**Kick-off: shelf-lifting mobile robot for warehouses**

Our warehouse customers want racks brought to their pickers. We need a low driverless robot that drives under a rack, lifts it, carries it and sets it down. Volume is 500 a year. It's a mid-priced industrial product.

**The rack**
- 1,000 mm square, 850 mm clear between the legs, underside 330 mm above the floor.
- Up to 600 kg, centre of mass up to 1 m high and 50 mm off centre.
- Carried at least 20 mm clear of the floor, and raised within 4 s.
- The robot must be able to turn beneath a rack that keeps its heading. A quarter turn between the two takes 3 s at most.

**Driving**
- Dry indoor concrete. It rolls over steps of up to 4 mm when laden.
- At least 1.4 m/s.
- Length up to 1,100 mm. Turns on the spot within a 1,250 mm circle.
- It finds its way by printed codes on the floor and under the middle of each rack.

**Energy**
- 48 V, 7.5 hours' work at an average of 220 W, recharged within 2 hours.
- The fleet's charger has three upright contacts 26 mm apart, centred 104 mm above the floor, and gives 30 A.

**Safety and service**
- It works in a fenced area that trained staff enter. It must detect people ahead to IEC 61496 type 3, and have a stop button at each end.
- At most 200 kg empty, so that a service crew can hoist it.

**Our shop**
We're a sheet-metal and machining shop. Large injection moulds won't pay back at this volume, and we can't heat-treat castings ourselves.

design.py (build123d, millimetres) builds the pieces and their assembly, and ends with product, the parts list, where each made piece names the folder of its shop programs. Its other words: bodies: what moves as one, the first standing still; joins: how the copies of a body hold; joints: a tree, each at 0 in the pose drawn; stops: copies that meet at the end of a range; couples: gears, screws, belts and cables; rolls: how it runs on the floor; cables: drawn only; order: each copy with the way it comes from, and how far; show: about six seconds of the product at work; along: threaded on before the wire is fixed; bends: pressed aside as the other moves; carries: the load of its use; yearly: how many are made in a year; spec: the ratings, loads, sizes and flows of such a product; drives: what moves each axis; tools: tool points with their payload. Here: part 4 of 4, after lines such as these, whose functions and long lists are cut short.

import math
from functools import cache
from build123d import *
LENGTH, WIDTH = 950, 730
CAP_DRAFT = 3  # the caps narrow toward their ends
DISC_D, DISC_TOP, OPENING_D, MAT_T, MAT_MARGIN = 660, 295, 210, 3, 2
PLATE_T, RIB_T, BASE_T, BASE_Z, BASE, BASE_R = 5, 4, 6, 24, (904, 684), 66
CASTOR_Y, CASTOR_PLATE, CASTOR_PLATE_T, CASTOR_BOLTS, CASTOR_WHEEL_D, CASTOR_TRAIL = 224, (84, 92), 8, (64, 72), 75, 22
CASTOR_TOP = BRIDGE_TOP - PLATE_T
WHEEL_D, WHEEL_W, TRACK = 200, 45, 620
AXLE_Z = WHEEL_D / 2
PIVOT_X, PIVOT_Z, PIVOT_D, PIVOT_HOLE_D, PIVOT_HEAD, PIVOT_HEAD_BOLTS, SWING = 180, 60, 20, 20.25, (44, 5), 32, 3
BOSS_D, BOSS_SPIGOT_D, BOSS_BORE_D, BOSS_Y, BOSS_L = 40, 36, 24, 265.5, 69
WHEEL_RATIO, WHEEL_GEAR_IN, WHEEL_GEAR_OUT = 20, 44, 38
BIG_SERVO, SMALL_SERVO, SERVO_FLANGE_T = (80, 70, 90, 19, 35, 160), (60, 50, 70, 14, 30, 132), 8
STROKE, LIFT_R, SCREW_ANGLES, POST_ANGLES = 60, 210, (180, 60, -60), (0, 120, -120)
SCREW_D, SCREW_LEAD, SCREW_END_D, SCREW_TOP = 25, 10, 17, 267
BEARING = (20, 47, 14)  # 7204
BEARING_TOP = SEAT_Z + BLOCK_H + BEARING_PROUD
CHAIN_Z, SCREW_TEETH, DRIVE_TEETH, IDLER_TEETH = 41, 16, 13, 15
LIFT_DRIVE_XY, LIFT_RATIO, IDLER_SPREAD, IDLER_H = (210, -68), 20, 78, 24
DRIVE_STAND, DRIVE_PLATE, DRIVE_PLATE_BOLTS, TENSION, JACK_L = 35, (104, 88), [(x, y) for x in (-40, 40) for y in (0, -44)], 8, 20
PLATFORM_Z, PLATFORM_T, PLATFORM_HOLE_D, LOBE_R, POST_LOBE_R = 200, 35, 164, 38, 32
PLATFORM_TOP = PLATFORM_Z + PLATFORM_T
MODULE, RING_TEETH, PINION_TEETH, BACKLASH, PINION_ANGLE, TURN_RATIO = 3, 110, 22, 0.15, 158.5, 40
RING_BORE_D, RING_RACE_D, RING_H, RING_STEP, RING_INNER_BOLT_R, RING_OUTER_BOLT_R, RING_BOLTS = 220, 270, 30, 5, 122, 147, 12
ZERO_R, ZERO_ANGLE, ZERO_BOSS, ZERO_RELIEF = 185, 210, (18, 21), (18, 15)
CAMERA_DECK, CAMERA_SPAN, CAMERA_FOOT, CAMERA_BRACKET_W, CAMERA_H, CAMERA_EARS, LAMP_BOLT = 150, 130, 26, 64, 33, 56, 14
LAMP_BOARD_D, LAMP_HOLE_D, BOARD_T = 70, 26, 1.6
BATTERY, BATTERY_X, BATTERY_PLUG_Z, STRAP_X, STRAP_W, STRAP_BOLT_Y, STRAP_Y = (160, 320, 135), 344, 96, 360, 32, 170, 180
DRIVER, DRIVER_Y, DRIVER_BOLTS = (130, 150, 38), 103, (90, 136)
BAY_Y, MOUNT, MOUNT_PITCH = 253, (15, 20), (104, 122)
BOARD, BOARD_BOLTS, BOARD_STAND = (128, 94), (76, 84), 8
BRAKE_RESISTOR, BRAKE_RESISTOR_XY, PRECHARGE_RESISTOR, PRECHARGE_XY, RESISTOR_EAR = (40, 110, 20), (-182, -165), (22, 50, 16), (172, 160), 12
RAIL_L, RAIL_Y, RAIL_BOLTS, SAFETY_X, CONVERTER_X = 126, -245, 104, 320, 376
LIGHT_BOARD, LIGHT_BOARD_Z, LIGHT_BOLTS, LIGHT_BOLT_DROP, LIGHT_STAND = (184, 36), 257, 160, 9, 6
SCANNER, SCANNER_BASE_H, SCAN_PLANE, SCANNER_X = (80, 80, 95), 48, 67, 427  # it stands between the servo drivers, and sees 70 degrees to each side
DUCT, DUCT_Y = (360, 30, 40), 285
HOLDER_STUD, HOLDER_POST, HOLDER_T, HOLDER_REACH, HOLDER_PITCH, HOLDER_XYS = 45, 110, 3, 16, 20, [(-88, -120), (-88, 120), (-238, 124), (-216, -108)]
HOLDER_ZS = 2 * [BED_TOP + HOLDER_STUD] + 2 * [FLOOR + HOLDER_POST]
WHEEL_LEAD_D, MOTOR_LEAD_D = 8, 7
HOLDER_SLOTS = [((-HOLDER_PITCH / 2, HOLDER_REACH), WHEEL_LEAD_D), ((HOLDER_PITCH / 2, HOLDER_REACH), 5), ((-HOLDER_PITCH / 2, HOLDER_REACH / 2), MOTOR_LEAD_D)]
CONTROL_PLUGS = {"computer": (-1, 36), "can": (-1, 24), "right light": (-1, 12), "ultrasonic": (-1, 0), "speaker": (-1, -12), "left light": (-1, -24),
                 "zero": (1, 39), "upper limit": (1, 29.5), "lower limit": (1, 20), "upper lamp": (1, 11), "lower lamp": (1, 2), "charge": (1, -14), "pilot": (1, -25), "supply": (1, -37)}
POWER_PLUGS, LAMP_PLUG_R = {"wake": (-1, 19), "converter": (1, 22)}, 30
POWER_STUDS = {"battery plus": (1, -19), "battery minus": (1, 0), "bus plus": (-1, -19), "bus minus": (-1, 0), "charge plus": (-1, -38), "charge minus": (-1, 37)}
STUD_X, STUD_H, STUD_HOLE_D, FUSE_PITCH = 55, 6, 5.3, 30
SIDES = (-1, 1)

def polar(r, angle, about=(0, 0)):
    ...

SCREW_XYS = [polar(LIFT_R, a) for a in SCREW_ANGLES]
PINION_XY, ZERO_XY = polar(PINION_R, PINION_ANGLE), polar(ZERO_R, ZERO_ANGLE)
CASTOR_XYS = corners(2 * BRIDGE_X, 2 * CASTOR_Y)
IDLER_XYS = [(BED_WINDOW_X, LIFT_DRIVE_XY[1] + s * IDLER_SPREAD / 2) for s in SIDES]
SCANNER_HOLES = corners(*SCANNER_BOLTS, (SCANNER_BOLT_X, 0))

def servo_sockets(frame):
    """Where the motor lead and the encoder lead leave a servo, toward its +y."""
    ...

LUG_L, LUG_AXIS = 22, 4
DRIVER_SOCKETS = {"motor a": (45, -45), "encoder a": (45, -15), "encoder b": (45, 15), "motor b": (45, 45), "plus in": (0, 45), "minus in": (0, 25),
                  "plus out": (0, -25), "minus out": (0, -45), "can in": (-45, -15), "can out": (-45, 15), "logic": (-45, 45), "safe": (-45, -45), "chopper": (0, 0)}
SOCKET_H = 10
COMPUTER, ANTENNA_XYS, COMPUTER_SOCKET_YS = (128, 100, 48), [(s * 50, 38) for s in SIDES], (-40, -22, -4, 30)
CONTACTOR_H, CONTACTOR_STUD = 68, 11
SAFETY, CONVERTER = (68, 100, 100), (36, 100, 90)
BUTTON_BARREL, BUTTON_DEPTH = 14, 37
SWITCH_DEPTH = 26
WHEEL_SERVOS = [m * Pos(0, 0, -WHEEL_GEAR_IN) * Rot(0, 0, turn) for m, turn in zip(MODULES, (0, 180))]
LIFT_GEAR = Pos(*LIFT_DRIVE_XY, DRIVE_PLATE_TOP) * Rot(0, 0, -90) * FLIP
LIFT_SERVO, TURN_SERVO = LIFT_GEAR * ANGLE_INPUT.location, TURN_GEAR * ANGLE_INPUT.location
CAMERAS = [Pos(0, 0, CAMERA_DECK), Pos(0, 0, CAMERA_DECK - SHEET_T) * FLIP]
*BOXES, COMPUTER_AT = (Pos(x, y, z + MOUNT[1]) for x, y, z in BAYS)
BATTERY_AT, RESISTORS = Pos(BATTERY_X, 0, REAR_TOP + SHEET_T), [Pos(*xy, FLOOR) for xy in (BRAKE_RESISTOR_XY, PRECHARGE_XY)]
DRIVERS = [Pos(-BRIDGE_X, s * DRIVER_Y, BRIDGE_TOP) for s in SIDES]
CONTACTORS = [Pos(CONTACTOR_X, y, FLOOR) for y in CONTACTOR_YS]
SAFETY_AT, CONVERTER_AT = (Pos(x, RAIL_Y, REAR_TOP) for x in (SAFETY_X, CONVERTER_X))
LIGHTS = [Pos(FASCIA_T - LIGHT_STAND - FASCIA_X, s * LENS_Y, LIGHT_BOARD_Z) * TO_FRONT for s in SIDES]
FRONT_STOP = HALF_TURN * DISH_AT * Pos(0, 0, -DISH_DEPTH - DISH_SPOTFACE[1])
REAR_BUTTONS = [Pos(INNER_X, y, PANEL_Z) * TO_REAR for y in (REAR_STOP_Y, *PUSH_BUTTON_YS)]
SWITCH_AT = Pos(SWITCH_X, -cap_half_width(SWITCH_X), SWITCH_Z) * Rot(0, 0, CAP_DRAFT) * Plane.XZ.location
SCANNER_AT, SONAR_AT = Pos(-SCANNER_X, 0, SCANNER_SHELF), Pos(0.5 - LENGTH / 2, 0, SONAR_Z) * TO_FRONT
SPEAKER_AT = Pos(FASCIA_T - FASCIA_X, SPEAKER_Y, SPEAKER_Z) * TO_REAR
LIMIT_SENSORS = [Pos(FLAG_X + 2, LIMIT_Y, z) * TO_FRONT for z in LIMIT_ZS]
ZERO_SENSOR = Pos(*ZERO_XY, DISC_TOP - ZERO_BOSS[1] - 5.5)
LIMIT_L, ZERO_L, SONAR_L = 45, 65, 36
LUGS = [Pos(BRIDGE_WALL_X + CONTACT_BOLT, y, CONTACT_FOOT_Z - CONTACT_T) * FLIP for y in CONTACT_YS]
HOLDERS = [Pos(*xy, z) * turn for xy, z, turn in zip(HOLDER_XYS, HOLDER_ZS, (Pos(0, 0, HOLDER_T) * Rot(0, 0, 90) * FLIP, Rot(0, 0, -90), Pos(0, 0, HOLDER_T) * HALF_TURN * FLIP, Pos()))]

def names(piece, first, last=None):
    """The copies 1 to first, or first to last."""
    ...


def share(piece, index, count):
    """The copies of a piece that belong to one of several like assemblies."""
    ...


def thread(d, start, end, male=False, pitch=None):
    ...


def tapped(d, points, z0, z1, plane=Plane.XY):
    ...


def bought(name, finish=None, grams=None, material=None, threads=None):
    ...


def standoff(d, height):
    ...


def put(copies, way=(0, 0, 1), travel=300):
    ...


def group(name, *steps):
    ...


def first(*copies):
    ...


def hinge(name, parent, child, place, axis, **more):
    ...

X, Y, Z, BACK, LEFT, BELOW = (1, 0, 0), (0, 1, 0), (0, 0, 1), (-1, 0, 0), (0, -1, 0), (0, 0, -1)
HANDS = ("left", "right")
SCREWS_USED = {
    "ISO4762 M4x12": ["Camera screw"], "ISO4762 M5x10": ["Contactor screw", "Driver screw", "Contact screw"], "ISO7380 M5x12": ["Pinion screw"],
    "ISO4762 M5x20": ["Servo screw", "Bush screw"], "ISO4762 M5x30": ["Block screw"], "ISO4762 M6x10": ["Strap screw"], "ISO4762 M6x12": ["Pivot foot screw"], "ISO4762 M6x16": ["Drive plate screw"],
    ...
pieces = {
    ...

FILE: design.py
    "Rubber mount": bought("rubber mount 15 x 20, M5 stud and socket", "black rubber", 9, "rubber", [thread(5, (0, 0, 0), (0, 0, -PLATE_T), True), *tapped(5, [(0, 0)], MOUNT[1], MOUNT[1] - 8)]),
    "Computer": bought("fanless industrial computer with Wi-Fi, 24 V 15 W", "#55595f paint", 850, "aluminium", tapped(6, ANTENNA_XYS, COMPUTER[2], COMPUTER[2] - 6)),
    "Antenna": bought("Wi-Fi stub antenna", "black plastic", 10, "ABS", [thread(6, (0, 0, 0), (0, 0, -5), True)]),
    "Rail": bought(f"top-hat rail EN 60715 35 x 7.5, {RAIL_L} long", "zinc steel", material="steel"),
    "Safety controller": bought("safety controller 24 V with speed monitor, delayed outputs and rail clip", "#e6c200 plastic", 380, "PA6"),
    "Converter": bought("DC converter 48 V to 24 V 150 W with rail clip", "aluminium", 480, "aluminium"),
    "Speaker": bought("speaker 50 mm, 8 ohm 3 W", "black plastic", 60, "ABS"),
    "Scanner": bought("safety laser scanner 80 x 80 x 95, IEC 61496 type 3, 5 m switchable fields, 24 V 6 W", "#1a1a1c plastic", 800, "aluminium", tapped(5, SCANNER_HOLES, 0, 10)),
    "Ultrasonic sensor": bought("ultrasonic sensor M18, 24 V", "black plastic", 25, "PBT", [thread(18, (0, 0, 0), (0, 0, -SONAR_L), True, 1)]),
    "Ultrasonic nut": bought("sensor nut M18 x 1", "black plastic", material="PA6", threads=[thread(18, (0, 0, 0), (0, 0, 4), pitch=1)]),
    **{f"{end} stop button": bought("emergency stop button 22 mm, head 40, two break contacts 24 V 3 A", "#c8141c plastic", 45, "PA6", [thread(22, (0, 0, 0), (0, 0, -BUTTON_BARREL), True, 1)])
       for end in ("Front", "Rear")},
    "Push button": bought("flush push button 22 mm, 24 V 3 A", "#1a1a1c plastic", 30, "PA6", [thread(22, (0, 0, 0), (0, 0, -BUTTON_BARREL), True, 1)]),
    "Button nut": bought("ring nut M22 x 1", "dark grey plastic", material="PA6", threads=[thread(22, (0, 0, 0), (0, 0, -8), pitch=1)]),
    "Duct": bought(f"self-adhesive wiring duct {DUCT[1]} x {DUCT[2]} with lid, {DUCT[0]} long", "grey plastic", material="PVC"),
    "Holder stud": standoff(5, HOLDER_STUD),
    "Holder post": standoff(5, HOLDER_POST),
    "Power switch": bought("two-pole snap-in rocker switch 60 V 10 A", "#17171a plastic", 35, "PA6"),
    **{name: bought(size) for size, used in SCREWS_USED.items() for name in used},
}
pieces["Platform"]["threads"] = [thread(12, (*ZERO_XY, ZERO_RELIEF[1]), (*ZERO_XY, PLATFORM_T), pitch=1)]

bodies = {
    "chassis": ["Base plate-1"],
    "platform": ["Platform-1", *names("Ball nut", 3), *names("Nut spacer", 3), *names("Nut screw", 12), *names("Guide bush", 3), *names("Bush screw", 9), "Flag-1", *names("Flag screw", 2), "Zero sensor-1", "Sensor nut-5",
                 "Turn gearbox-1", *names("Turn gear screw", 4), "Turn servo-1", *share("Servo screw", 3, 4), "Dowel-1", "Diamond pin-1", "Slewing ring-1", *names("Ring screw", RING_BOLTS),
                 *names("Guard standoff", 3), "Guard-1", *names("Guard screw", 3), "Gasket-1", "Window-1", *names("Lift housing", 2), *names("Housing screw", 6)],
    "turntable": ["Disc-1", "Slewing gear-1", *names("Disc screw", RING_BOLTS), "Zero mark-1", "Mat-1"],
    "pinion": ["Pinion-1", "Turn output-1", "Key-5", "Pinion washer-1", "Pinion screw-1"],
    "turn rotor": ["Turn rotor-1", "Turn input-1"],
    "lift sprocket": ["Drive sprocket-1", "Lift output-1", "Key-4", "Set screw-4"],
    "lift rotor": ["Lift rotor-1", "Lift input-1"],
    **{f"idler {n}": [f"Idler sprocket-{n}"] for n in (1, 2)},
}
# The frame and the rockers are MAG welded, the weld nuts projection-welded; the shell's parts are bonded with methacrylate adhesive.
# Every screw of the castors, drive modules, lift and turntable is set with medium thread locker.
joins = [
    *[[piece, "Base plate-1", "weld"] for piece in ("Front bridge-1", "Rear bridge-1", "Left spar-1", "Right spar-1")],
    *[[rib, piece, "weld"] for rib in names("Rib", 4) for piece in ("Base plate-1", "Lift bed-1", "Left spar-1", "Right spar-1")],
    *[["Lift bed-1", beam, "weld"] for beam in ("Front bridge-1", "Rear bridge-1")],
    *[[weld_nut, beam, "weld"] for weld_nut, beam in zip(names("Weld nut", 12), 8 * ["Front bridge-1"] + 2 * ["Left spar-1", "Right spar-1"])],
    *[[spar, beam, "weld"] for spar in ("Left spar-1", "Right spar-1") for beam in ("Front bridge-1", "Rear bridge-1")],
    *[[bracket, cover, "glue"] for k, cover in enumerate(("Front cap-1", "Side panel-1", "Rear cap-1", "Side panel-2")) for bracket in share("Shell bracket", k, 4)],
    ["Visor frame-1", "Front cap-1", "glue"], ["Visor-1", "Visor frame-1", "glue"], ["Red lens-1", "Visor-1", "glue"], ["Green lens-1", "Visor-1", "glue"],
    ["Rear panel-1", "Rear cap-1", "glue"], ["Power switch-1", "Rear cap-1", "snap"],
    ["Mat-1", "Disc-1", "glue"], ["Gasket-1", "Guard-1", "glue"], ["Window-1", "Gasket-1", "glue"],
    *[[dowel, "Platform-1", "press"] for dowel in ("Dowel-1", "Diamond pin-1")],
    *[[stud, f"Box base-{k + 1}", "press"] for k in range(2) for stud in share("Board standoff", k, 4)],
    *[[stud, "Fascia-1", "press"] for stud in names("Light standoff", 4)],  # board and light standoffs are self-clinching
    *[[f"Contact nut-{n}", f"Charging contact-{n}", "press"] for n in (1, 2, 3)],
    ["Duct-1", "Left spar-1", "glue"], ["Duct-2", "Right spar-1", "glue"], ["Strap pad-1", "Battery strap-1", "glue"],
    ["Safety controller-1", "Rail-1", "clamp"], ["Converter-1", "Rail-1", "clamp"],
]
joints = [
    {"name": "lift", "type": "slide", "on": "chassis", "moves": "platform", "at": [0, 0, PLATFORM_Z], "axis": Z, "range": [0, STROKE]},
    hinge("turntable", "platform", "turntable", (0, 0, PLATFORM_TOP + RING_H / 2), Z),
    hinge("pinion", "platform", "pinion", (*PINION_XY, PLATFORM_Z), Z),
    hinge("turn rotor", "platform", "turn rotor", TURN_SERVO.position, Y),
    hinge("lift sprocket", "chassis", "lift sprocket", LIFT_GEAR.position, Z),
    hinge("lift rotor", "chassis", "lift rotor", LIFT_SERVO.position, Y),
    *[hinge(f"idler {n}", "chassis", f"idler {n}", (*xy, CHAIN_Z), Z) for n, xy in enumerate(IDLER_XYS, 1)],
]
couples = [
    {"follows": "pinion", "drive": "turntable", "ratio": -RING_TEETH / PINION_TEETH, "between": ["Pinion-1", "Slewing gear-1"]},
    {"follows": "turn rotor", "drive": "pinion", "ratio": TURN_RATIO, "between": ["Turn input-1", "Turn output-1"], "unit": True},
]
stops = [{"joint": "lift", "at": 0, "between": ["Guide bush-1", "Pedestal-1"]}, {"joint": "lift", "at": STROKE, "between": ["Guide bush-1", "Stop cap-1"]}]
# The gearboxes' 64 N m set the turntable's peak; the drivers' currents are limited to these figures, and the lift's downward push to 5 kN.
# The chain, which breaks at 8.9 kN, carries 450 N with the payload raised and 1090 N at the lift's peak.
drives = [
    {"joint": "lift", "by": ["Lift servo-1", "Lift rotor-1"], "rated": 10000, "peak": 15000, "speed": 20, "brake": True},
    {"joint": "turntable", "by": ["Turn servo-1", "Turn rotor-1"], "rated": 200, "peak": 320, "speed": 90, "brake": True},
]
rolling, screw_units, drive_modules = [], [], []

for k, (xy, angle) in enumerate(zip(SCREW_XYS, SCREW_ANGLES)):
    n, name, sideways = k + 1, f"screw {k + 1}", (*polar(1, angle + 90), 0)
    inner, outer = share("Bearing inner ring", k, 2), share("Bearing outer ring", k, 2)
    bodies[name] = [f"Ball screw-{n}", f"Collar-{n}", *inner, f"Locknut-{n}", f"Screw sprocket-{n}", f"Key-{n}", f"Set screw-{n}"]
    joints.append(hinge(name, "chassis", name, (*xy, BEARING_TOP - BEARING[2]), Z))
    couples.append({"follows": name, "drive": "lift", "ratio": -360 / SCREW_LEAD, "between": [f"Ball screw-{n}", f"Ball nut-{n}"], "unit": True})
    screw_units += [
        group(name, first(f"Ball screw-{n}", f"Ball nut-{n}"), put(f"Bearing cap-{n}", BELOW, 90), put(f"Collar-{n}", BELOW, 80), put([inner[0], outer[0]], BELOW, 80), put([inner[1], outer[1]], BELOW, 70),
              put(f"Locknut-{n}", BELOW, 60), put(f"Bearing block-{n}", BELOW, 90), put(f"Key-{n}", sideways, 50), put(f"Screw sprocket-{n}", BELOW, 50), put(f"Set screw-{n}", sideways, 40)),
        put(f"@{name}")]
couples += [
    {"follows": "lift sprocket", "drive": "screw 3", "between": ["Drive sprocket-1", "Screw sprocket-3"], "belt": "Chain-1"},
    *[{"follows": f"idler {n}", "drive": "screw 2", "between": [f"Idler sprocket-{n}", "Screw sprocket-2"], "belt": "Chain-1", "crossed": True} for n in (1, 2)],
    {"follows": "lift rotor", "drive": "lift sprocket", "ratio": LIFT_RATIO, "between": ["Lift input-1", "Lift output-1"], "unit": True},
]

for k, (hand, s) in enumerate(zip(HANDS, SIDES)):
    n, out, inward, rocker, wheel, spinner = k + 1, (0, s, 0), (0, -s, 0), f"{hand} rocker", f"{hand} wheel", f"{hand} rotor"
    arm, boss, pad, bushes = f"Rocker arm-{n}", f"Rocker boss-{n}", f"Castor pad-{n}", share("Pivot bush", k, 2)
    bodies[rocker] = [arm, boss, pad, *bushes, f"Wheel gearbox-{n}", *share("Gearbox screw", k, 6), f"Wheel servo-{n}", *share("Servo screw", k, 4), f"Castor plate-{n + 2}", *share("Castor pad screw", k, 4)]
    bodies[wheel] = [f"Wheel hub-{n}", f"Tyre-{n}", f"Wheel carrier-{n}", *share("Wheel screw", k, 6)]
    bodies[spinner] = [f"Wheel rotor-{n}", f"Wheel sun-{n}"]
    joins += [[boss, arm, "weld"], [pad, arm, "weld"], *[[bush, boss, "press"] for bush in bushes], [f"Tyre-{n}", f"Wheel hub-{n}", "overmould"]]
    joints += [hinge(rocker, "chassis", rocker, (PIVOT_X, s * (BOSS_Y + BOSS_L / 2), PIVOT_Z), Y, range=[-SWING, SWING]),
               hinge(wheel, rocker, wheel, (0, s * TRACK / 2, AXLE_Z), Y), hinge(spinner, rocker, spinner, WHEEL_SERVOS[k].position, Y)]
    stops += [{"joint": rocker, "at": -SWING, "between": [pad, f"Castor buffer-{n}"]}, {"joint": rocker, "at": SWING, "between": [arm, f"Buffer-{n}"]}]
    couples.append({"follows": spinner, "drive": wheel, "ratio": WHEEL_RATIO, "between": [f"Wheel sun-{n}", f"Wheel carrier-{n}"], "unit": True})
    drives.append({"joint": wheel, "by": [f"Wheel servo-{n}", f"Wheel rotor-{n}"], "rated": 45, "peak": 100, "speed": 900, "brake": True})
    rolling.append([wheel, f"Tyre-{n}"])
    drive_modules += [
        group(f"{hand} drive", first(arm), put(boss, out, 60), put(pad, inward, 60), put(bushes[0], inward, 40), put(bushes[1], out, 40),
              put([f"Wheel gearbox-{n}", f"Wheel sun-{n}", f"Wheel carrier-{n}"], out, 120), put(share("Gearbox screw", k, 6), inward, 80),
              put([f"Wheel servo-{n}", f"Wheel rotor-{n}"], inward, 80), put(share("Servo screw", k, 4), inward, 190),
              group(f"{hand} tyred wheel", first(f"Wheel hub-{n}"), {"put": [f"Tyre-{n}"], "in_place": "poured"}), put(f"@{hand} tyred wheel", out, 80), put(share("Wheel screw", k, 6), out, 50)),
        put(f"@{hand} drive", out), put(f"Pivot bracket-{n}", out, 80), put(f"Pivot pin-{n}", out, 120), put(share("Pivot foot screw", k, 2), Z, 220), put(share("Pivot screw", k, 2), out, 30)]

for k, ((x, y), carrier) in enumerate(zip(CASTOR_XYS, ("chassis", "chassis", "left rocker", "right rocker"))):
    swivel, roller = f"castor {k + 1} swivel", f"castor {k + 1} wheel"
    bodies[swivel], bodies[roller] = [f"Castor fork-{k + 1}"], [f"Castor wheel-{k + 1}"]
    joints += [hinge(swivel, carrier, swivel, (x, y, CASTOR_TOP - 14), Z), hinge(roller, swivel, roller, (x + CASTOR_TRAIL, y, CASTOR_WHEEL_D / 2), Y)]
    rolling.append([roller, f"Castor wheel-{k + 1}"])

# The chain is threaded round the sprockets, closed with its link and tensioned by the jack screw; it comes out the same way, with the lift left as it is.
# Levelling: the nuts are run to one height before the chain goes on, which leaves them within 0.31 of it (half a tooth). With the chain tight and the nuts pressed down,
# each flange is gauged from its seat on the bed and its spacer ground to suit, within 0.02. A new chain goes on with the platform down on its pedestals, which keeps the timing.
# The covers' brackets are bonded in a jig that has the frame's hole pattern.
# Service: the deck lifts off over the disc, and frees covers and boxes. With the rear cap off, the battery slides out on its tray. The castors come out from below.
# With the short posts unscrewed, the aprons slide out sideways under the disc.
order = [
    first("Base plate-1"), put(names("Rib", 4)), put(["Front bridge-1", "Rear bridge-1"]), put(["Left spar-1", "Right spar-1"]), put("Lift bed-1"),
    put(names("Weld nut", 8), Z, 30), put(names("Weld nut", 9, 12), BELOW, 30), put(names("Buffer", 2), BELOW, 20), put(names("Castor buffer", 2), BELOW, 20), *drive_modules,
    *[put([f"Castor plate-{n}", f"Castor fork-{n}", f"Castor wheel-{n}"], BELOW, 120) for n in range(1, 5)], put(names("Castor screw", 8) + names("Castor pad screw", 8), BELOW, 120),
    *screw_units, put(names("Block screw", 12)), *[put([f"Idler axle-{n}", f"Idler sprocket-{n}"]) for n in (1, 2)], put(names("Idler screw", 2)), put(names("Drive standoff", 4)),
    group("jack", first("Jack screw-1"), put("Jack nut-1", X, 30)), {"put": ["@jack"], "path": [[-JACK_L, 0, 0], [0, 0, 300]]},
    group("lift drive", first("Lift gearbox-1", "Lift output-1", "Lift input-1"), put("Drive plate-1", BELOW, 60), put(names("Lift gear screw", 4), BELOW, 60), put("Key-4", LEFT, 30),
          put("Drive sprocket-1", BELOW, 50), put("Set screw-4", LEFT, 40), put(["Lift servo-1", "Lift rotor-1"], LEFT, 60), put(share("Servo screw", 2, 4), LEFT, 160)),
    put("@lift drive"), {"put": ["Chain-1"], "in_place": "threaded"}, put(names("Drive washer", 4)), put(names("Drive plate screw", 4)),
    *[step for n in (1, 2, 3) for step in (group(f"post {n}", first(f"Pedestal-{n}"), put(f"Guide post-{n}", Z, 60), put(f"Post screw-{n}", BELOW, 100)), put(f"@post {n}"))], put(names("Pedestal screw", 12)),
    group("limit sensors", first("Limit bracket-1"), put(names("Limit sensor", 2), X, 60), put(names("Sensor nut", 2), BACK, 30), put(names("Sensor nut", 3, 4), X, 50)),
    put(["Brake resistor-1", "Precharge resistor-1"]), put(names("Resistor screw", 4)), put(names("Contactor", 3)), put(names("Contactor screw", 6)),
    put(names("Holder stud", 2) + names("Holder post", 2)), put(names("Lead holder", 4)), put(names("Holder screw", 4)), put(names("Duct", 2)),
    group("cameras", first("Camera bracket-1"), put("Camera-1", Z, 60), put("Camera-2", BELOW, 140), put(names("Camera screw", 2), Z, 80), put(names("Camera nut", 2), BELOW, 140),
          put("Lamp board-1", Z, 40), put("Lamp board-2", BELOW, 100), put(share("Lamp screw", 0, 2), Z, 40), put(share("Lamp screw", 1, 2), BELOW, 100)),
    put("@cameras"), put(names("Camera foot screw", 4)), put("@limit sensors"), put(names("Limit bracket screw", 2)),
    group("lift platform", first("Platform-1"), put(names("Guide bush", 3), BELOW, 30), put(names("Bush screw", 9), BELOW, 80), put("Flag-1", BELOW, 30), put(names("Flag screw", 2), BELOW, 100),
          put("Zero sensor-1", Z, 60), put("Sensor nut-5", Z, 70), put(["Dowel-1", "Diamond pin-1"], Z, 30),
          group("turn drive", first("Turn gearbox-1", "Turn output-1", "Turn input-1"), put("Key-5", (*polar(1, PINION_ANGLE), 0), 30), put(["Turn servo-1", "Turn rotor-1"], Y, 60), put(share("Servo screw", 3, 4), Y, 160)),
          put("@turn drive", BELOW, 80), put(names("Turn gear screw", 4), Z, 50), put(["Slewing ring-1", "Slewing gear-1"], Z, 80), put(names("Ring screw", RING_BOLTS), Z, 80),
          put("Pinion-1", Z, 60), put("Pinion washer-1", Z, 30), put("Pinion screw-1", Z, 30), put(names("Guard standoff", 3), Z, 60),
          put("Lift housing-1", X, 260), put("Lift housing-2", BACK, 260), *[put(f"Housing screw-{k + 1}", (*polar(1, a), 0), 20) for k, a in enumerate(SCREW_ANGLES + POST_ANGLES)]),
    put(names("Nut spacer", 3), Z, 100), put("@lift platform"), put(names("Nut screw", 12), Z, 100), put(names("Stop cap", 3), Z, 50), put(names("Stop cap screw", 3), Z, 50),
    put(names("Apron post", 2)), put(names("Servo driver", 2)), put(names("Driver screw", 8)),
    group("port", first("Contact block-1"), *[step for n in (1, 2, 3) for step in (group(f"contact {n}", first(f"Charging contact-{n}"), put(f"Contact nut-{n}", Z, 90)), put(f"@contact {n}", X, 60))],
          put(names("Strip screw", 6), X, 40), put(names("Strip washer", 6), BACK, 30), put(names("Strip nut", 6), BACK, 30),
          put(names("Lug", 3), BELOW, 30), put(names("Contact washer", 3), BELOW, 30), put(names("Contact screw", 3), BELOW, 30)),
    put("@port", X, 60), put(names("Port screw", 2), X, 60),
    put(names("Rubber mount", 20)),
    *[step for k, board in enumerate(("Control board-1", "Power board-1")) for step in (
        group(f"box {k + 1}", first(f"Box base-{k + 1}"), put(share("Board standoff", k, 4), BELOW, 20), put(board, Z, 60), put(share("Board screw", k, 4), Z, 60)), put(f"@box {k + 1}"))],
    put(names("Box lid", 2)), put("Computer-1"), put(names("Mount screw", 12)), put(names("Antenna", 2), Z, 120),
    put("Rail-1"), put(names("Rail screw", 2)), put("Safety controller-1", X, 160), put("Converter-1", X, 120),
    group("scanner", first("Scanner bracket-1"), put("Scanner-1", Z, 30), put(names("Scanner screw", 4), BELOW, 80), put("Ultrasonic nut-2", BELOW, 60), put("Ultrasonic sensor-1", BACK, 60), put("Ultrasonic nut-1", BACK, 30)),
    put("@scanner", BACK, 80),

    group("fascia", first("Fascia-1"), put(names("Light standoff", 4), X, 30), put(names("Light board", 2), BACK, 30), put(names("Light screw", 4), BACK, 30), put("Speaker-1", X, 50),
          put(names("Speaker screw", 2), BACK, 30), put(names("Speaker nut", 2), X, 30)),
    put("@fascia"), put(names("Fascia screw", 6), BACK, 80), put(names("Long post", 4)), put(names("Short post", 4), Z, 100),
    put(names("Apron standoff", 4), Z, 100), put(names("Apron", 2), Z, 50), put(names("Apron screw", 6), Z, 50),
    put("Guard-1", Z, 60), put(names("Guard screw", 3), Z, 60), put("Gasket-1", Z, 60), put("Window-1", Z, 60),
    group("disc", first("Disc-1"), put("Zero mark-1", BELOW, 50)), put("@disc", Z, 80), put(names("Disc screw", RING_BOLTS), Z, 80), put("Mat-1", Z, 30),
    group("battery", first("Battery tray-1"), put("Battery-1"), group("strap", first("Battery strap-1"), put("Strap pad-1", BELOW, 180)), put("@strap")), put("@battery", X, 250), put(names("Strap screw", 2)),
    group("front cover", first("Front cap-1"), put("Visor frame-1", X, 250), put("Visor-1", BACK, 40), put(["Red lens-1", "Green lens-1"], X, 250),
          put("Front stop button-1", BACK, 60), put("Button nut-1", X, 250), put(share("Shell bracket", 0, 4), X, 250)),
    group("rear cover", first("Rear cap-1"), put("Rear panel-1", BACK, 250), put(["Rear stop button-1", *names("Push button", 2)], X, 60), put(names("Button nut", 2, 4), BACK, 250),
          put("Power switch-1", (*polar(1, CAP_DRAFT - 90), 0), 50), put(share("Shell bracket", 2, 4), BACK, 250)),
    put("@front cover", BACK, 250), put("@rear cover", X, 250),
    *[step for k, s in enumerate(SIDES) for step in (group(f"{HANDS[k]} cover", first(f"Side panel-{k + 1}"), put(share("Shell bracket", 2 * k + 1, 4), (0, -s, 0), 50)), put(f"@{HANDS[k]} cover", (0, s, 0), 100))],
    put(names("Shell washer", 11) + names("Shell washer", 13, 16)), {"put": ["Shell washer-12"], "path": [[0, 0, 20], [0, 12, 0], [0, 0, 300]]},
    put(names("Shell screw", 16)), put("Deck-1", Z, 50), put(names("Deck screw", 8), Z, 30),
]


# Harness
# Each lead ends in a keyed plug or a lug; plugs, ties and the edge trim in the sheet-metal windows aren't drawn
def terminal(place, point, way):
    """Where a lead leaves a unit, and the way that it leaves, squared to the frame."""
    return (place * Pos(point)).position, Vector(*[round(v) for v in (place * Pos(way)).position - place.position])


def laid(d, start, route, end, body="chassis"):
    """Points along a lead with round bends. Each word of the route is a corner, named by the coordinates that change; a bare letter takes the end's."""
    path = [start[0]]
    for word in route.split():
        moves = {move[0]: move[1:] for move in word.split(",")}
        path.append(Vector(*[here if axis not in moves else float(moves[axis] or there) for axis, here, there in zip("xyz", path[-1], end[0])]))
    path.append(end[0])
    points = [start]
    for before, corner, after in zip(path, path[1:], path[2:]):
        a, b = (corner - before).normalized(), (after - corner).normalized()
        half = math.radians(a.get_angle(b)) / 2
        reach, bulge = BEND * d * math.tan(half), BEND * d * (1 / math.cos(half) - 1)
        points += [(corner - a * reach, a), (corner + (b - a).normalized() * bulge, (a + b).normalized()), (corner + b * reach, b)]
    points = [p for p, following in zip(points, points[1:] + [end]) if p is start or min((p[0] - following[0]).length, (p[0] - start[0]).length) > 1] + [(end[0], -end[1])]
    return [[body, [round(v, 2) for v in point], [round(v, 3) for v in way]] for point, way in points]


def lead(kind, start, route, end):
    return {"d": kind[0], "finish": kind[1], "through": laid(kind[0], start, route, end)}


def looped(kind, moving, start, route, end):
    """A lead from a moving body: a free loop lies between its last point there and its holder."""
    entry = ["chassis", [round(v, 2) for v in start[0] - start[1] * 2 * HOLDER_T], list(start[1])]
    return {"d": kind[0], "finish": kind[1], "through": moving + [entry] + laid(kind[0], start, route, end)}


def held(k, slot, way):
    """Where a lead leaves its holder, upward or downward."""
    x, y, _ = (HOLDERS[k] * Pos(*HOLDER_SLOTS[slot][0])).position
    return Vector(x, y, HOLDER_ZS[k] + HOLDER_T * (way == Z)), Vector(way)


def rising(kind, socket, rocker):
    return laid(kind[0], socket, "", (socket[0] + Vector(Z) * 2, Vector(BELOW)), rocker)


def hanging(kind, socket, low):
    """It hangs from the platform to that height, far enough under its holder for the stroke."""
    return laid(kind[0], socket, "", (Vector(socket[0].X, socket[0].Y, low), Vector(Z)), "platform")


def control(name):
    edge, y = CONTROL_PLUGS[name]
    return terminal(BOXES[0], (edge * BOARD[0] / 2, y, BOARD_STAND + BOARD_T + 2.4), (edge, 0, 0))


def power(name):
    edge, y = (POWER_PLUGS | POWER_STUDS)[name]
    return terminal(BOXES[1], (edge * BOARD[0] / 2, y, BOARD_STAND + BOARD_T + (STUD_H + LUG_AXIS if name in POWER_STUDS else 3.4)), (edge, 0, 0))


def driver(k, name):
    return terminal(DRIVERS[k], (*DRIVER_SOCKETS[name], DRIVER[2] + SOCKET_H), Z)


def stud(k, side):
    return terminal(CONTACTORS[k], (side * CONTACTOR_STUD, 0, CONTACTOR_H), Z)


def second_lug(k, side):
    """A thin lead under the nut of a contactor's stud."""
    return terminal(CONTACTORS[k], (side * CONTACTOR_STUD, 5, CONTACTOR_H - 5), Y)


def strip(place, size, side, x):
    return terminal(place, (x, side * 32, size[2] + 9), Z)


BEND = 3.5  # diameters
PLUS, MINUS, CHARGE_PLUS, CHARGE_MINUS = (7, "red rubber"), (7, "black rubber"), (5.5, "red rubber"), (5.5, "black rubber")
THIN, SUPPLY, WHEEL_MOTOR = (3, "red rubber"), (4.5, "dark grey rubber"), (WHEEL_LEAD_D, "orange rubber")
MOTOR, ENCODER, DATA, SENSOR, SIGNAL, SAFE = (MOTOR_LEAD_D, "orange rubber"), (5, "green rubber"), (4, "purple rubber"), (5, "grey rubber"), (3.5, "grey rubber"), (3.5, "yellow rubber")
battery = {pole: terminal(BATTERY_AT, (-42 + 9 * pole, BATTERY[1] / 2 + 16, BATTERY_PLUG_Z), Y) for pole in SIDES} | {"can": terminal(BATTERY_AT, (52, BATTERY[1] / 2 + 8, BATTERY_PLUG_Z), Y)}
coil, mirror_contact = ([terminal(place, (-27, y, 36), BACK) for place in CONTACTORS] for y in (12, -12))
lug = [terminal(place, (-LUG_L, 0, LUG_AXIS), BACK) for place in LUGS]
brake_resistor = terminal(RESISTORS[0], (0, -BRAKE_RESISTOR[1] / 2, 12), LEFT)
precharge = [terminal(RESISTORS[1], (0, s * PRECHARGE_RESISTOR[1] / 2, 10), (0, s, 0)) for s in SIDES]
safety = [strip(SAFETY_AT, SAFETY, side, x) for side in SIDES for x in range(-24, 25, 8)]
converter = [strip(CONVERTER_AT, CONVERTER, side, x) for side in SIDES for x in (-10, 0, 10)]
switch = [terminal(SWITCH_AT, (x, 0, -SWITCH_DEPTH), BELOW) for x in (-10, 10)]
button = [terminal(FRONT_STOP, (0, 0, -BUTTON_DEPTH), BELOW)] + [terminal(place, (0, -10, 7 - BUTTON_DEPTH), LEFT) for place in REAR_BUTTONS]
computer = [terminal(COMPUTER_AT, (COMPUTER[0] / 2 + 6, y, 25), X) for y in COMPUTER_SOCKET_YS]
camera = [terminal(place, (0, 26, 17), Y) for place in CAMERAS]
lamp = [terminal(place, (-LAMP_PLUG_R - 2, 0, CAMERA_H + BOARD_T + 2.4), BACK) for place in CAMERAS]
light = [terminal(place, (0, 1 - LIGHT_BOARD[1] / 2, BOARD_T + 2.4), LEFT) for place in LIGHTS]
limit = [terminal(place, (0, 0, -LIMIT_L - 5), BELOW) for place in LIMIT_SENSORS]
zero, sonar = terminal(ZERO_SENSOR, (0, 0, -ZERO_L - 5), BELOW), terminal(SONAR_AT, (0, 0, -SONAR_L - 5), BELOW)
scanner, speaker = terminal(SCANNER_AT, (SCANNER[0] / 2 + 8, 0, 20), X), terminal(SPEAKER_AT, (0, 0, 22), Z)
left, right, lift, turn = ([terminal(place, point, Y) for point in servo_sockets(frame)] for place, frame in zip((*WHEEL_SERVOS, LIFT_SERVO, TURN_SERVO), (BIG_SERVO, BIG_SERVO, SMALL_SERVO, SMALL_SERVO)))

# Supply rails
#   48 V, battery, by its 120 A plug to the power board's 85 A screw terminals and 80 A bolt-down fuse: contactors 3 and 2 (100 A) in series, then both servo drivers.
#     The wheels draw 35 A at rated torque and full speed, and 77 A at their peak; the drivers hold the bus to that when other axes run too, and the converter adds 4 A.
#     Contactor 3 closes first and charges the drivers' capacitors through the 47 ohm resistor that bridges contactor 2, with 1.2 A at most.
#     Driver 1's chopper burns braking energy in the brake resistor
#   48 V, charging contacts 1 (plus) and 3 (minus), 30 A, 40 A bolt-down fuse: contactor 1, which the control board closes on the pilot, contact 2
#   48 V, from the battery or from charging contact 1, each through a 5 A fuse and diodes: power switch, then the converter. So the charger, or a service pack
#     on the contacts, wakes a robot whose battery has cut off
#   24 V, converter, 6 A: safety controller, scanner, contactor coils, brakes, computer, control board, and the drivers' logic, so that encoders and CAN live through every stop
#   5 V and 3.3 V, control board, 1 A: microcontroller, gyro, CAN, speaker; the computer feeds the cameras by USB
# Driver 1 runs the left wheel (a) and the lift (b), driver 2 the turntable (a) and the right wheel (b): each by a motor lead with brake pair, and an encoder lead.
# The safety controller reads both stop buttons, the scanner, the reset and brake release buttons and the mirror contacts of contactors 2 and 3. Its lead to each driver carries
# the stop request, two channels of safe torque off, the brakes' 24 V and the wheel's encoder signal, by which it switches the scanner's fields.
# A scanner trip ramps the wheels down, then takes off torque and brake supply. A stop button opens the contactors as well.
# While the release button is held, the controller feeds the wheel brakes alone, with the torque off and the contactors open.
# The control board reads the limit, zero and ultrasonic sensors and switches the lights and lamps. CAN joins it to the computer, the drivers and the battery.
# Each of its pin-outs has a plug of its own: supply Micro-Fit 3, charge contactor Micro-Fit 2, lights XH 3, pilot XH 2, CAN PH 4, sensors PH 3, lamps PH 2, speaker GH 2.
cables = [
    # Battery and motor bus, 10 mm2 silicone
    lead(PLUS, power("bus plus"), "x y,z116", stud(2, 1)),
    lead(PLUS, stud(2, -1), "z135 x,y", stud(1, 1)),
    lead(PLUS, battery[1], "y x435 z", power("battery plus")),
    lead(MINUS, battery[-1], "y x435 z", power("battery minus")),
    lead(PLUS, stud(1, -1), "z246 y282 x-210 x-232,y264 x-276 y x", driver(1, "plus in")),
    lead(MINUS, power("bus minus"), "x240 z234 x212,y288 x-168 x-190,y270 x-264 y x", driver(1, "minus in")),
    lead(MINUS, driver(1, "minus out"), "z195 x-282 y x", driver(0, "minus in")),
    lead(PLUS, driver(1, "plus out"), "z204 x-288 y x", driver(0, "plus in")),
    # Charge line, 6 mm2 silicone
    lead(CHARGE_PLUS, stud(0, 1), "z y140 x246,y154 y", power("charge plus")),
    lead(CHARGE_PLUS, lug[0], "x300 z87 y x258 z171 x", stud(0, -1)),
    lead(CHARGE_MINUS, lug[2], "x296 y60 y90,z66 y164 x256 z150 x214,y204 y245,z y", power("charge minus")),
    # Wake-up feed and resistors, 1.5 mm2
    lead(THIN, second_lug(0, -1), "y140 z x228,y152 y", power("wake")),
    lead(THIN, second_lug(1, -1), "y176 x y124 z", precharge[0]),
    lead(THIN, second_lug(1, 1), "y186 z x216 x202,y198 x", precharge[1]),
    lead(SUPPLY, brake_resistor, "y-236 x-264 y z169 x", driver(0, "chopper")),
    # Motors with their brakes, 3 x 2.5 + 2 x 0.25 mm2 to the wheels and 3 x 1.5 + 2 x 0.25 mm2 to lift and turntable, and encoders
    looped(MOTOR, hanging(MOTOR, turn[0], 80), held(2, 2, Z), "z182 y x", driver(1, "motor a")),
    looped(ENCODER, hanging(ENCODER, turn[1], 80), held(2, 1, Z), "z171 x y", driver(1, "encoder a")),
    looped(WHEEL_MOTOR, rising(WHEEL_MOTOR, left[0], "left rocker"), held(0, 0, BELOW), "z114 x-126 x-156,y x-234 z181 x", driver(0, "motor a")),
    looped(ENCODER, rising(ENCODER, left[1], "left rocker"), held(0, 1, BELOW), "z120 x-192 z174 x-255 x-267,y x", driver(0, "encoder a")),
    looped(WHEEL_MOTOR, rising(WHEEL_MOTOR, right[0], "right rocker"), held(1, 0, BELOW), "z114 x-132 z186 y30 x y", driver(1, "motor b")),
    looped(ENCODER, rising(ENCODER, right[1], "right rocker"), held(1, 1, BELOW), "z124 y36 x-222 z171 y x", driver(1, "encoder b")),
    lead(MOTOR, lift[0], "z228 x264 y-276 x210 x190,y-288 x-204 y-234 y-214,z216 y-156 x y", driver(0, "motor b")),
    lead(ENCODER, lift[1], "z246 y-276 x-252 y z171 x", driver(0, "encoder b")),
    # Converter and 24 V
    lead(SUPPLY, power("converter"), "x420 z252 x258 y-300 x294 x312,z x", switch[1]),
    lead(SUPPLY, switch[0], "y-320 z270 y x", converter[0]),
    lead(SUPPLY, converter[3], "z264 x312 y-180 x y", safety[13]),
    lead(SUPPLY, converter[5], "z250 y-174 z192 x246 y72 z228 y276 x-234 y240 z y", computer[3]),
    lead(SUPPLY, converter[1], "z264 y-312 z228 x210 x190,y-294 x-192 x-212,y-312 x-294 y x", driver(0, "logic")),
    lead(SUPPLY, converter[4], "z250 y-246 x360,y-265 y-312 x204 x184,y-294 x-204 y-330 z282 x y", driver(1, "logic")),
    lead(SUPPLY, safety[0], "z260 x258 x244,z252 x-260 y-324 z y", control("supply")),
    # Stop circuit
    lead(SAFE, safety[1], "z279 y-252 x246 y-282 z252 x-252 z279 x-378 z y", button[0]),
    lead(SAFE, safety[2], "z261 y-252 x199 y-288 z234 x-204 z261 x-366 y z", scanner),
    lead(SAFE, safety[3], "z270 y-324 z240 x204 y-294 x-192 x-210,y-312 x-264 y-198 z168 x y", driver(0, "safe")),
    lead(SAFE, safety[4], "z282 y-324 x204 z244 y-294 x-192 x-210,y-312 x-264 y-192 z168 x-378 y-24 x,y-12 y", driver(1, "safe")),
    lead(SAFE, safety[6], "z264 y-222 x z187 y", button[1]),
    lead(SAFE, safety[12], "z257 y-168 z187 x432 y66 x,y80 y", button[2]),
    lead(SAFE, safety[11], "z257 y-168 z180 x y", button[3]),
    lead(SAFE, safety[7], "z257 x258 y x188 z", coil[1]),
    lead(SAFE, safety[8], "z257 y-168 x264 z126 y x188 z", mirror_contact[1]),
    lead(SAFE, safety[9], "z264 x258 y180 x180 z y", coil[2]),
    lead(SAFE, safety[10], "z257 y-186 z144 x264 z108 y x188 z", mirror_contact[2]),
    # Sensors, lamps and speaker
    looped(SENSOR, hanging(SENSOR, zero, 110), held(3, 1, Z), "z162 y-140 y-154,z y-186 x-243 x-255,y", control("zero")),
    lead(SIGNAL, limit[1], "x258 z246 y-282 x-258 y z", control("upper limit")),
    lead(SIGNAL, limit[0], "x258 y-156 z240 y-276 x-216 y x-258 z", control("lower limit")),
    lead(SIGNAL, lamp[0], "x-80 z y", control("upper lamp")),
    lead(SIGNAL, lamp[1], "x-60 y-42 x-258 y z", control("lower lamp")),
    lead(SIGNAL, coil[0], "x186 z y-12 z186 y-252 z228 y-282 x-192 y-252 z x-222 x-240,y", control("charge")),
    lead(SIGNAL, lug[1], "x282 y-132 x252 z234 y-276 x-204 y-324 x-252 z y", control("pilot")),
    lead(SIGNAL, light[0], "z192 y z", control("left light")),
    lead(SIGNAL, speaker, "x-408 z x-438 y", control("speaker")),
    lead(SIGNAL, sonar, "x-420 y z", control("ultrasonic")),
    lead(SIGNAL, light[1], "z219 x-426 y z", control("right light")),
    # CAN and USB
    lead(DATA, control("can"), "x-420 z174 x y", driver(0, "can in")),
    lead(DATA, driver(0, "can out"), "z225 y", driver(1, "can in")),
    lead(DATA, driver(1, "can out"), "z180 x-348 y276 z240 x360 y247 x,y239 y215 y205,z", battery["can"]),
    lead(DATA, control("computer"), "x-418 z180 x-240 z y", computer[2]),
    lead(DATA, camera[0], "y40 x-30 x-45,y30 x-162 x-178,z180 x-222 y x-252 z", computer[1]),
    lead(DATA, camera[1], "y-40 x-54 x-69,z120 x-256 y z", computer[0]),
]

PAYLOAD = 600
product = {
    "name": "Shelf-lifting warehouse robot",
    "yearly": 500,
    "pieces": pieces, "bodies": bodies, "joins": joins, "joints": joints, "stops": stops, "couples": couples, "drives": drives, "cables": cables, "order": order,
    "bends": [[f"Castor buffer-{n}", f"Castor pad-{n}"] for n in (1, 2)],
    "rolls": {"along": BACK, "wheels": rolling},
    "tools": [{"on": "Mat-1", "at": [0, 0, DISC_TOP + MAT_T], "payload_kg": PAYLOAD}],
    "carries": [{"on": ["Mat-1"], "newtons": round(PAYLOAD * 9.81)}],
    "show": [{"light": True, "seconds": 0.2}, {"move": {"roll": 500}, "seconds": 1}, {"move": {"lift": STROKE}, "seconds": 3}, {"move": {"turntable": 90}, "seconds": 1.2}, {"move": {"roll": 0}, "seconds": 1}],
    "spec": {"grams": 150000, "size": [None, WIDTH, DISC_TOP + MAT_T], "volts": 48, "watts": 220, "run_hours": 7.5},
}
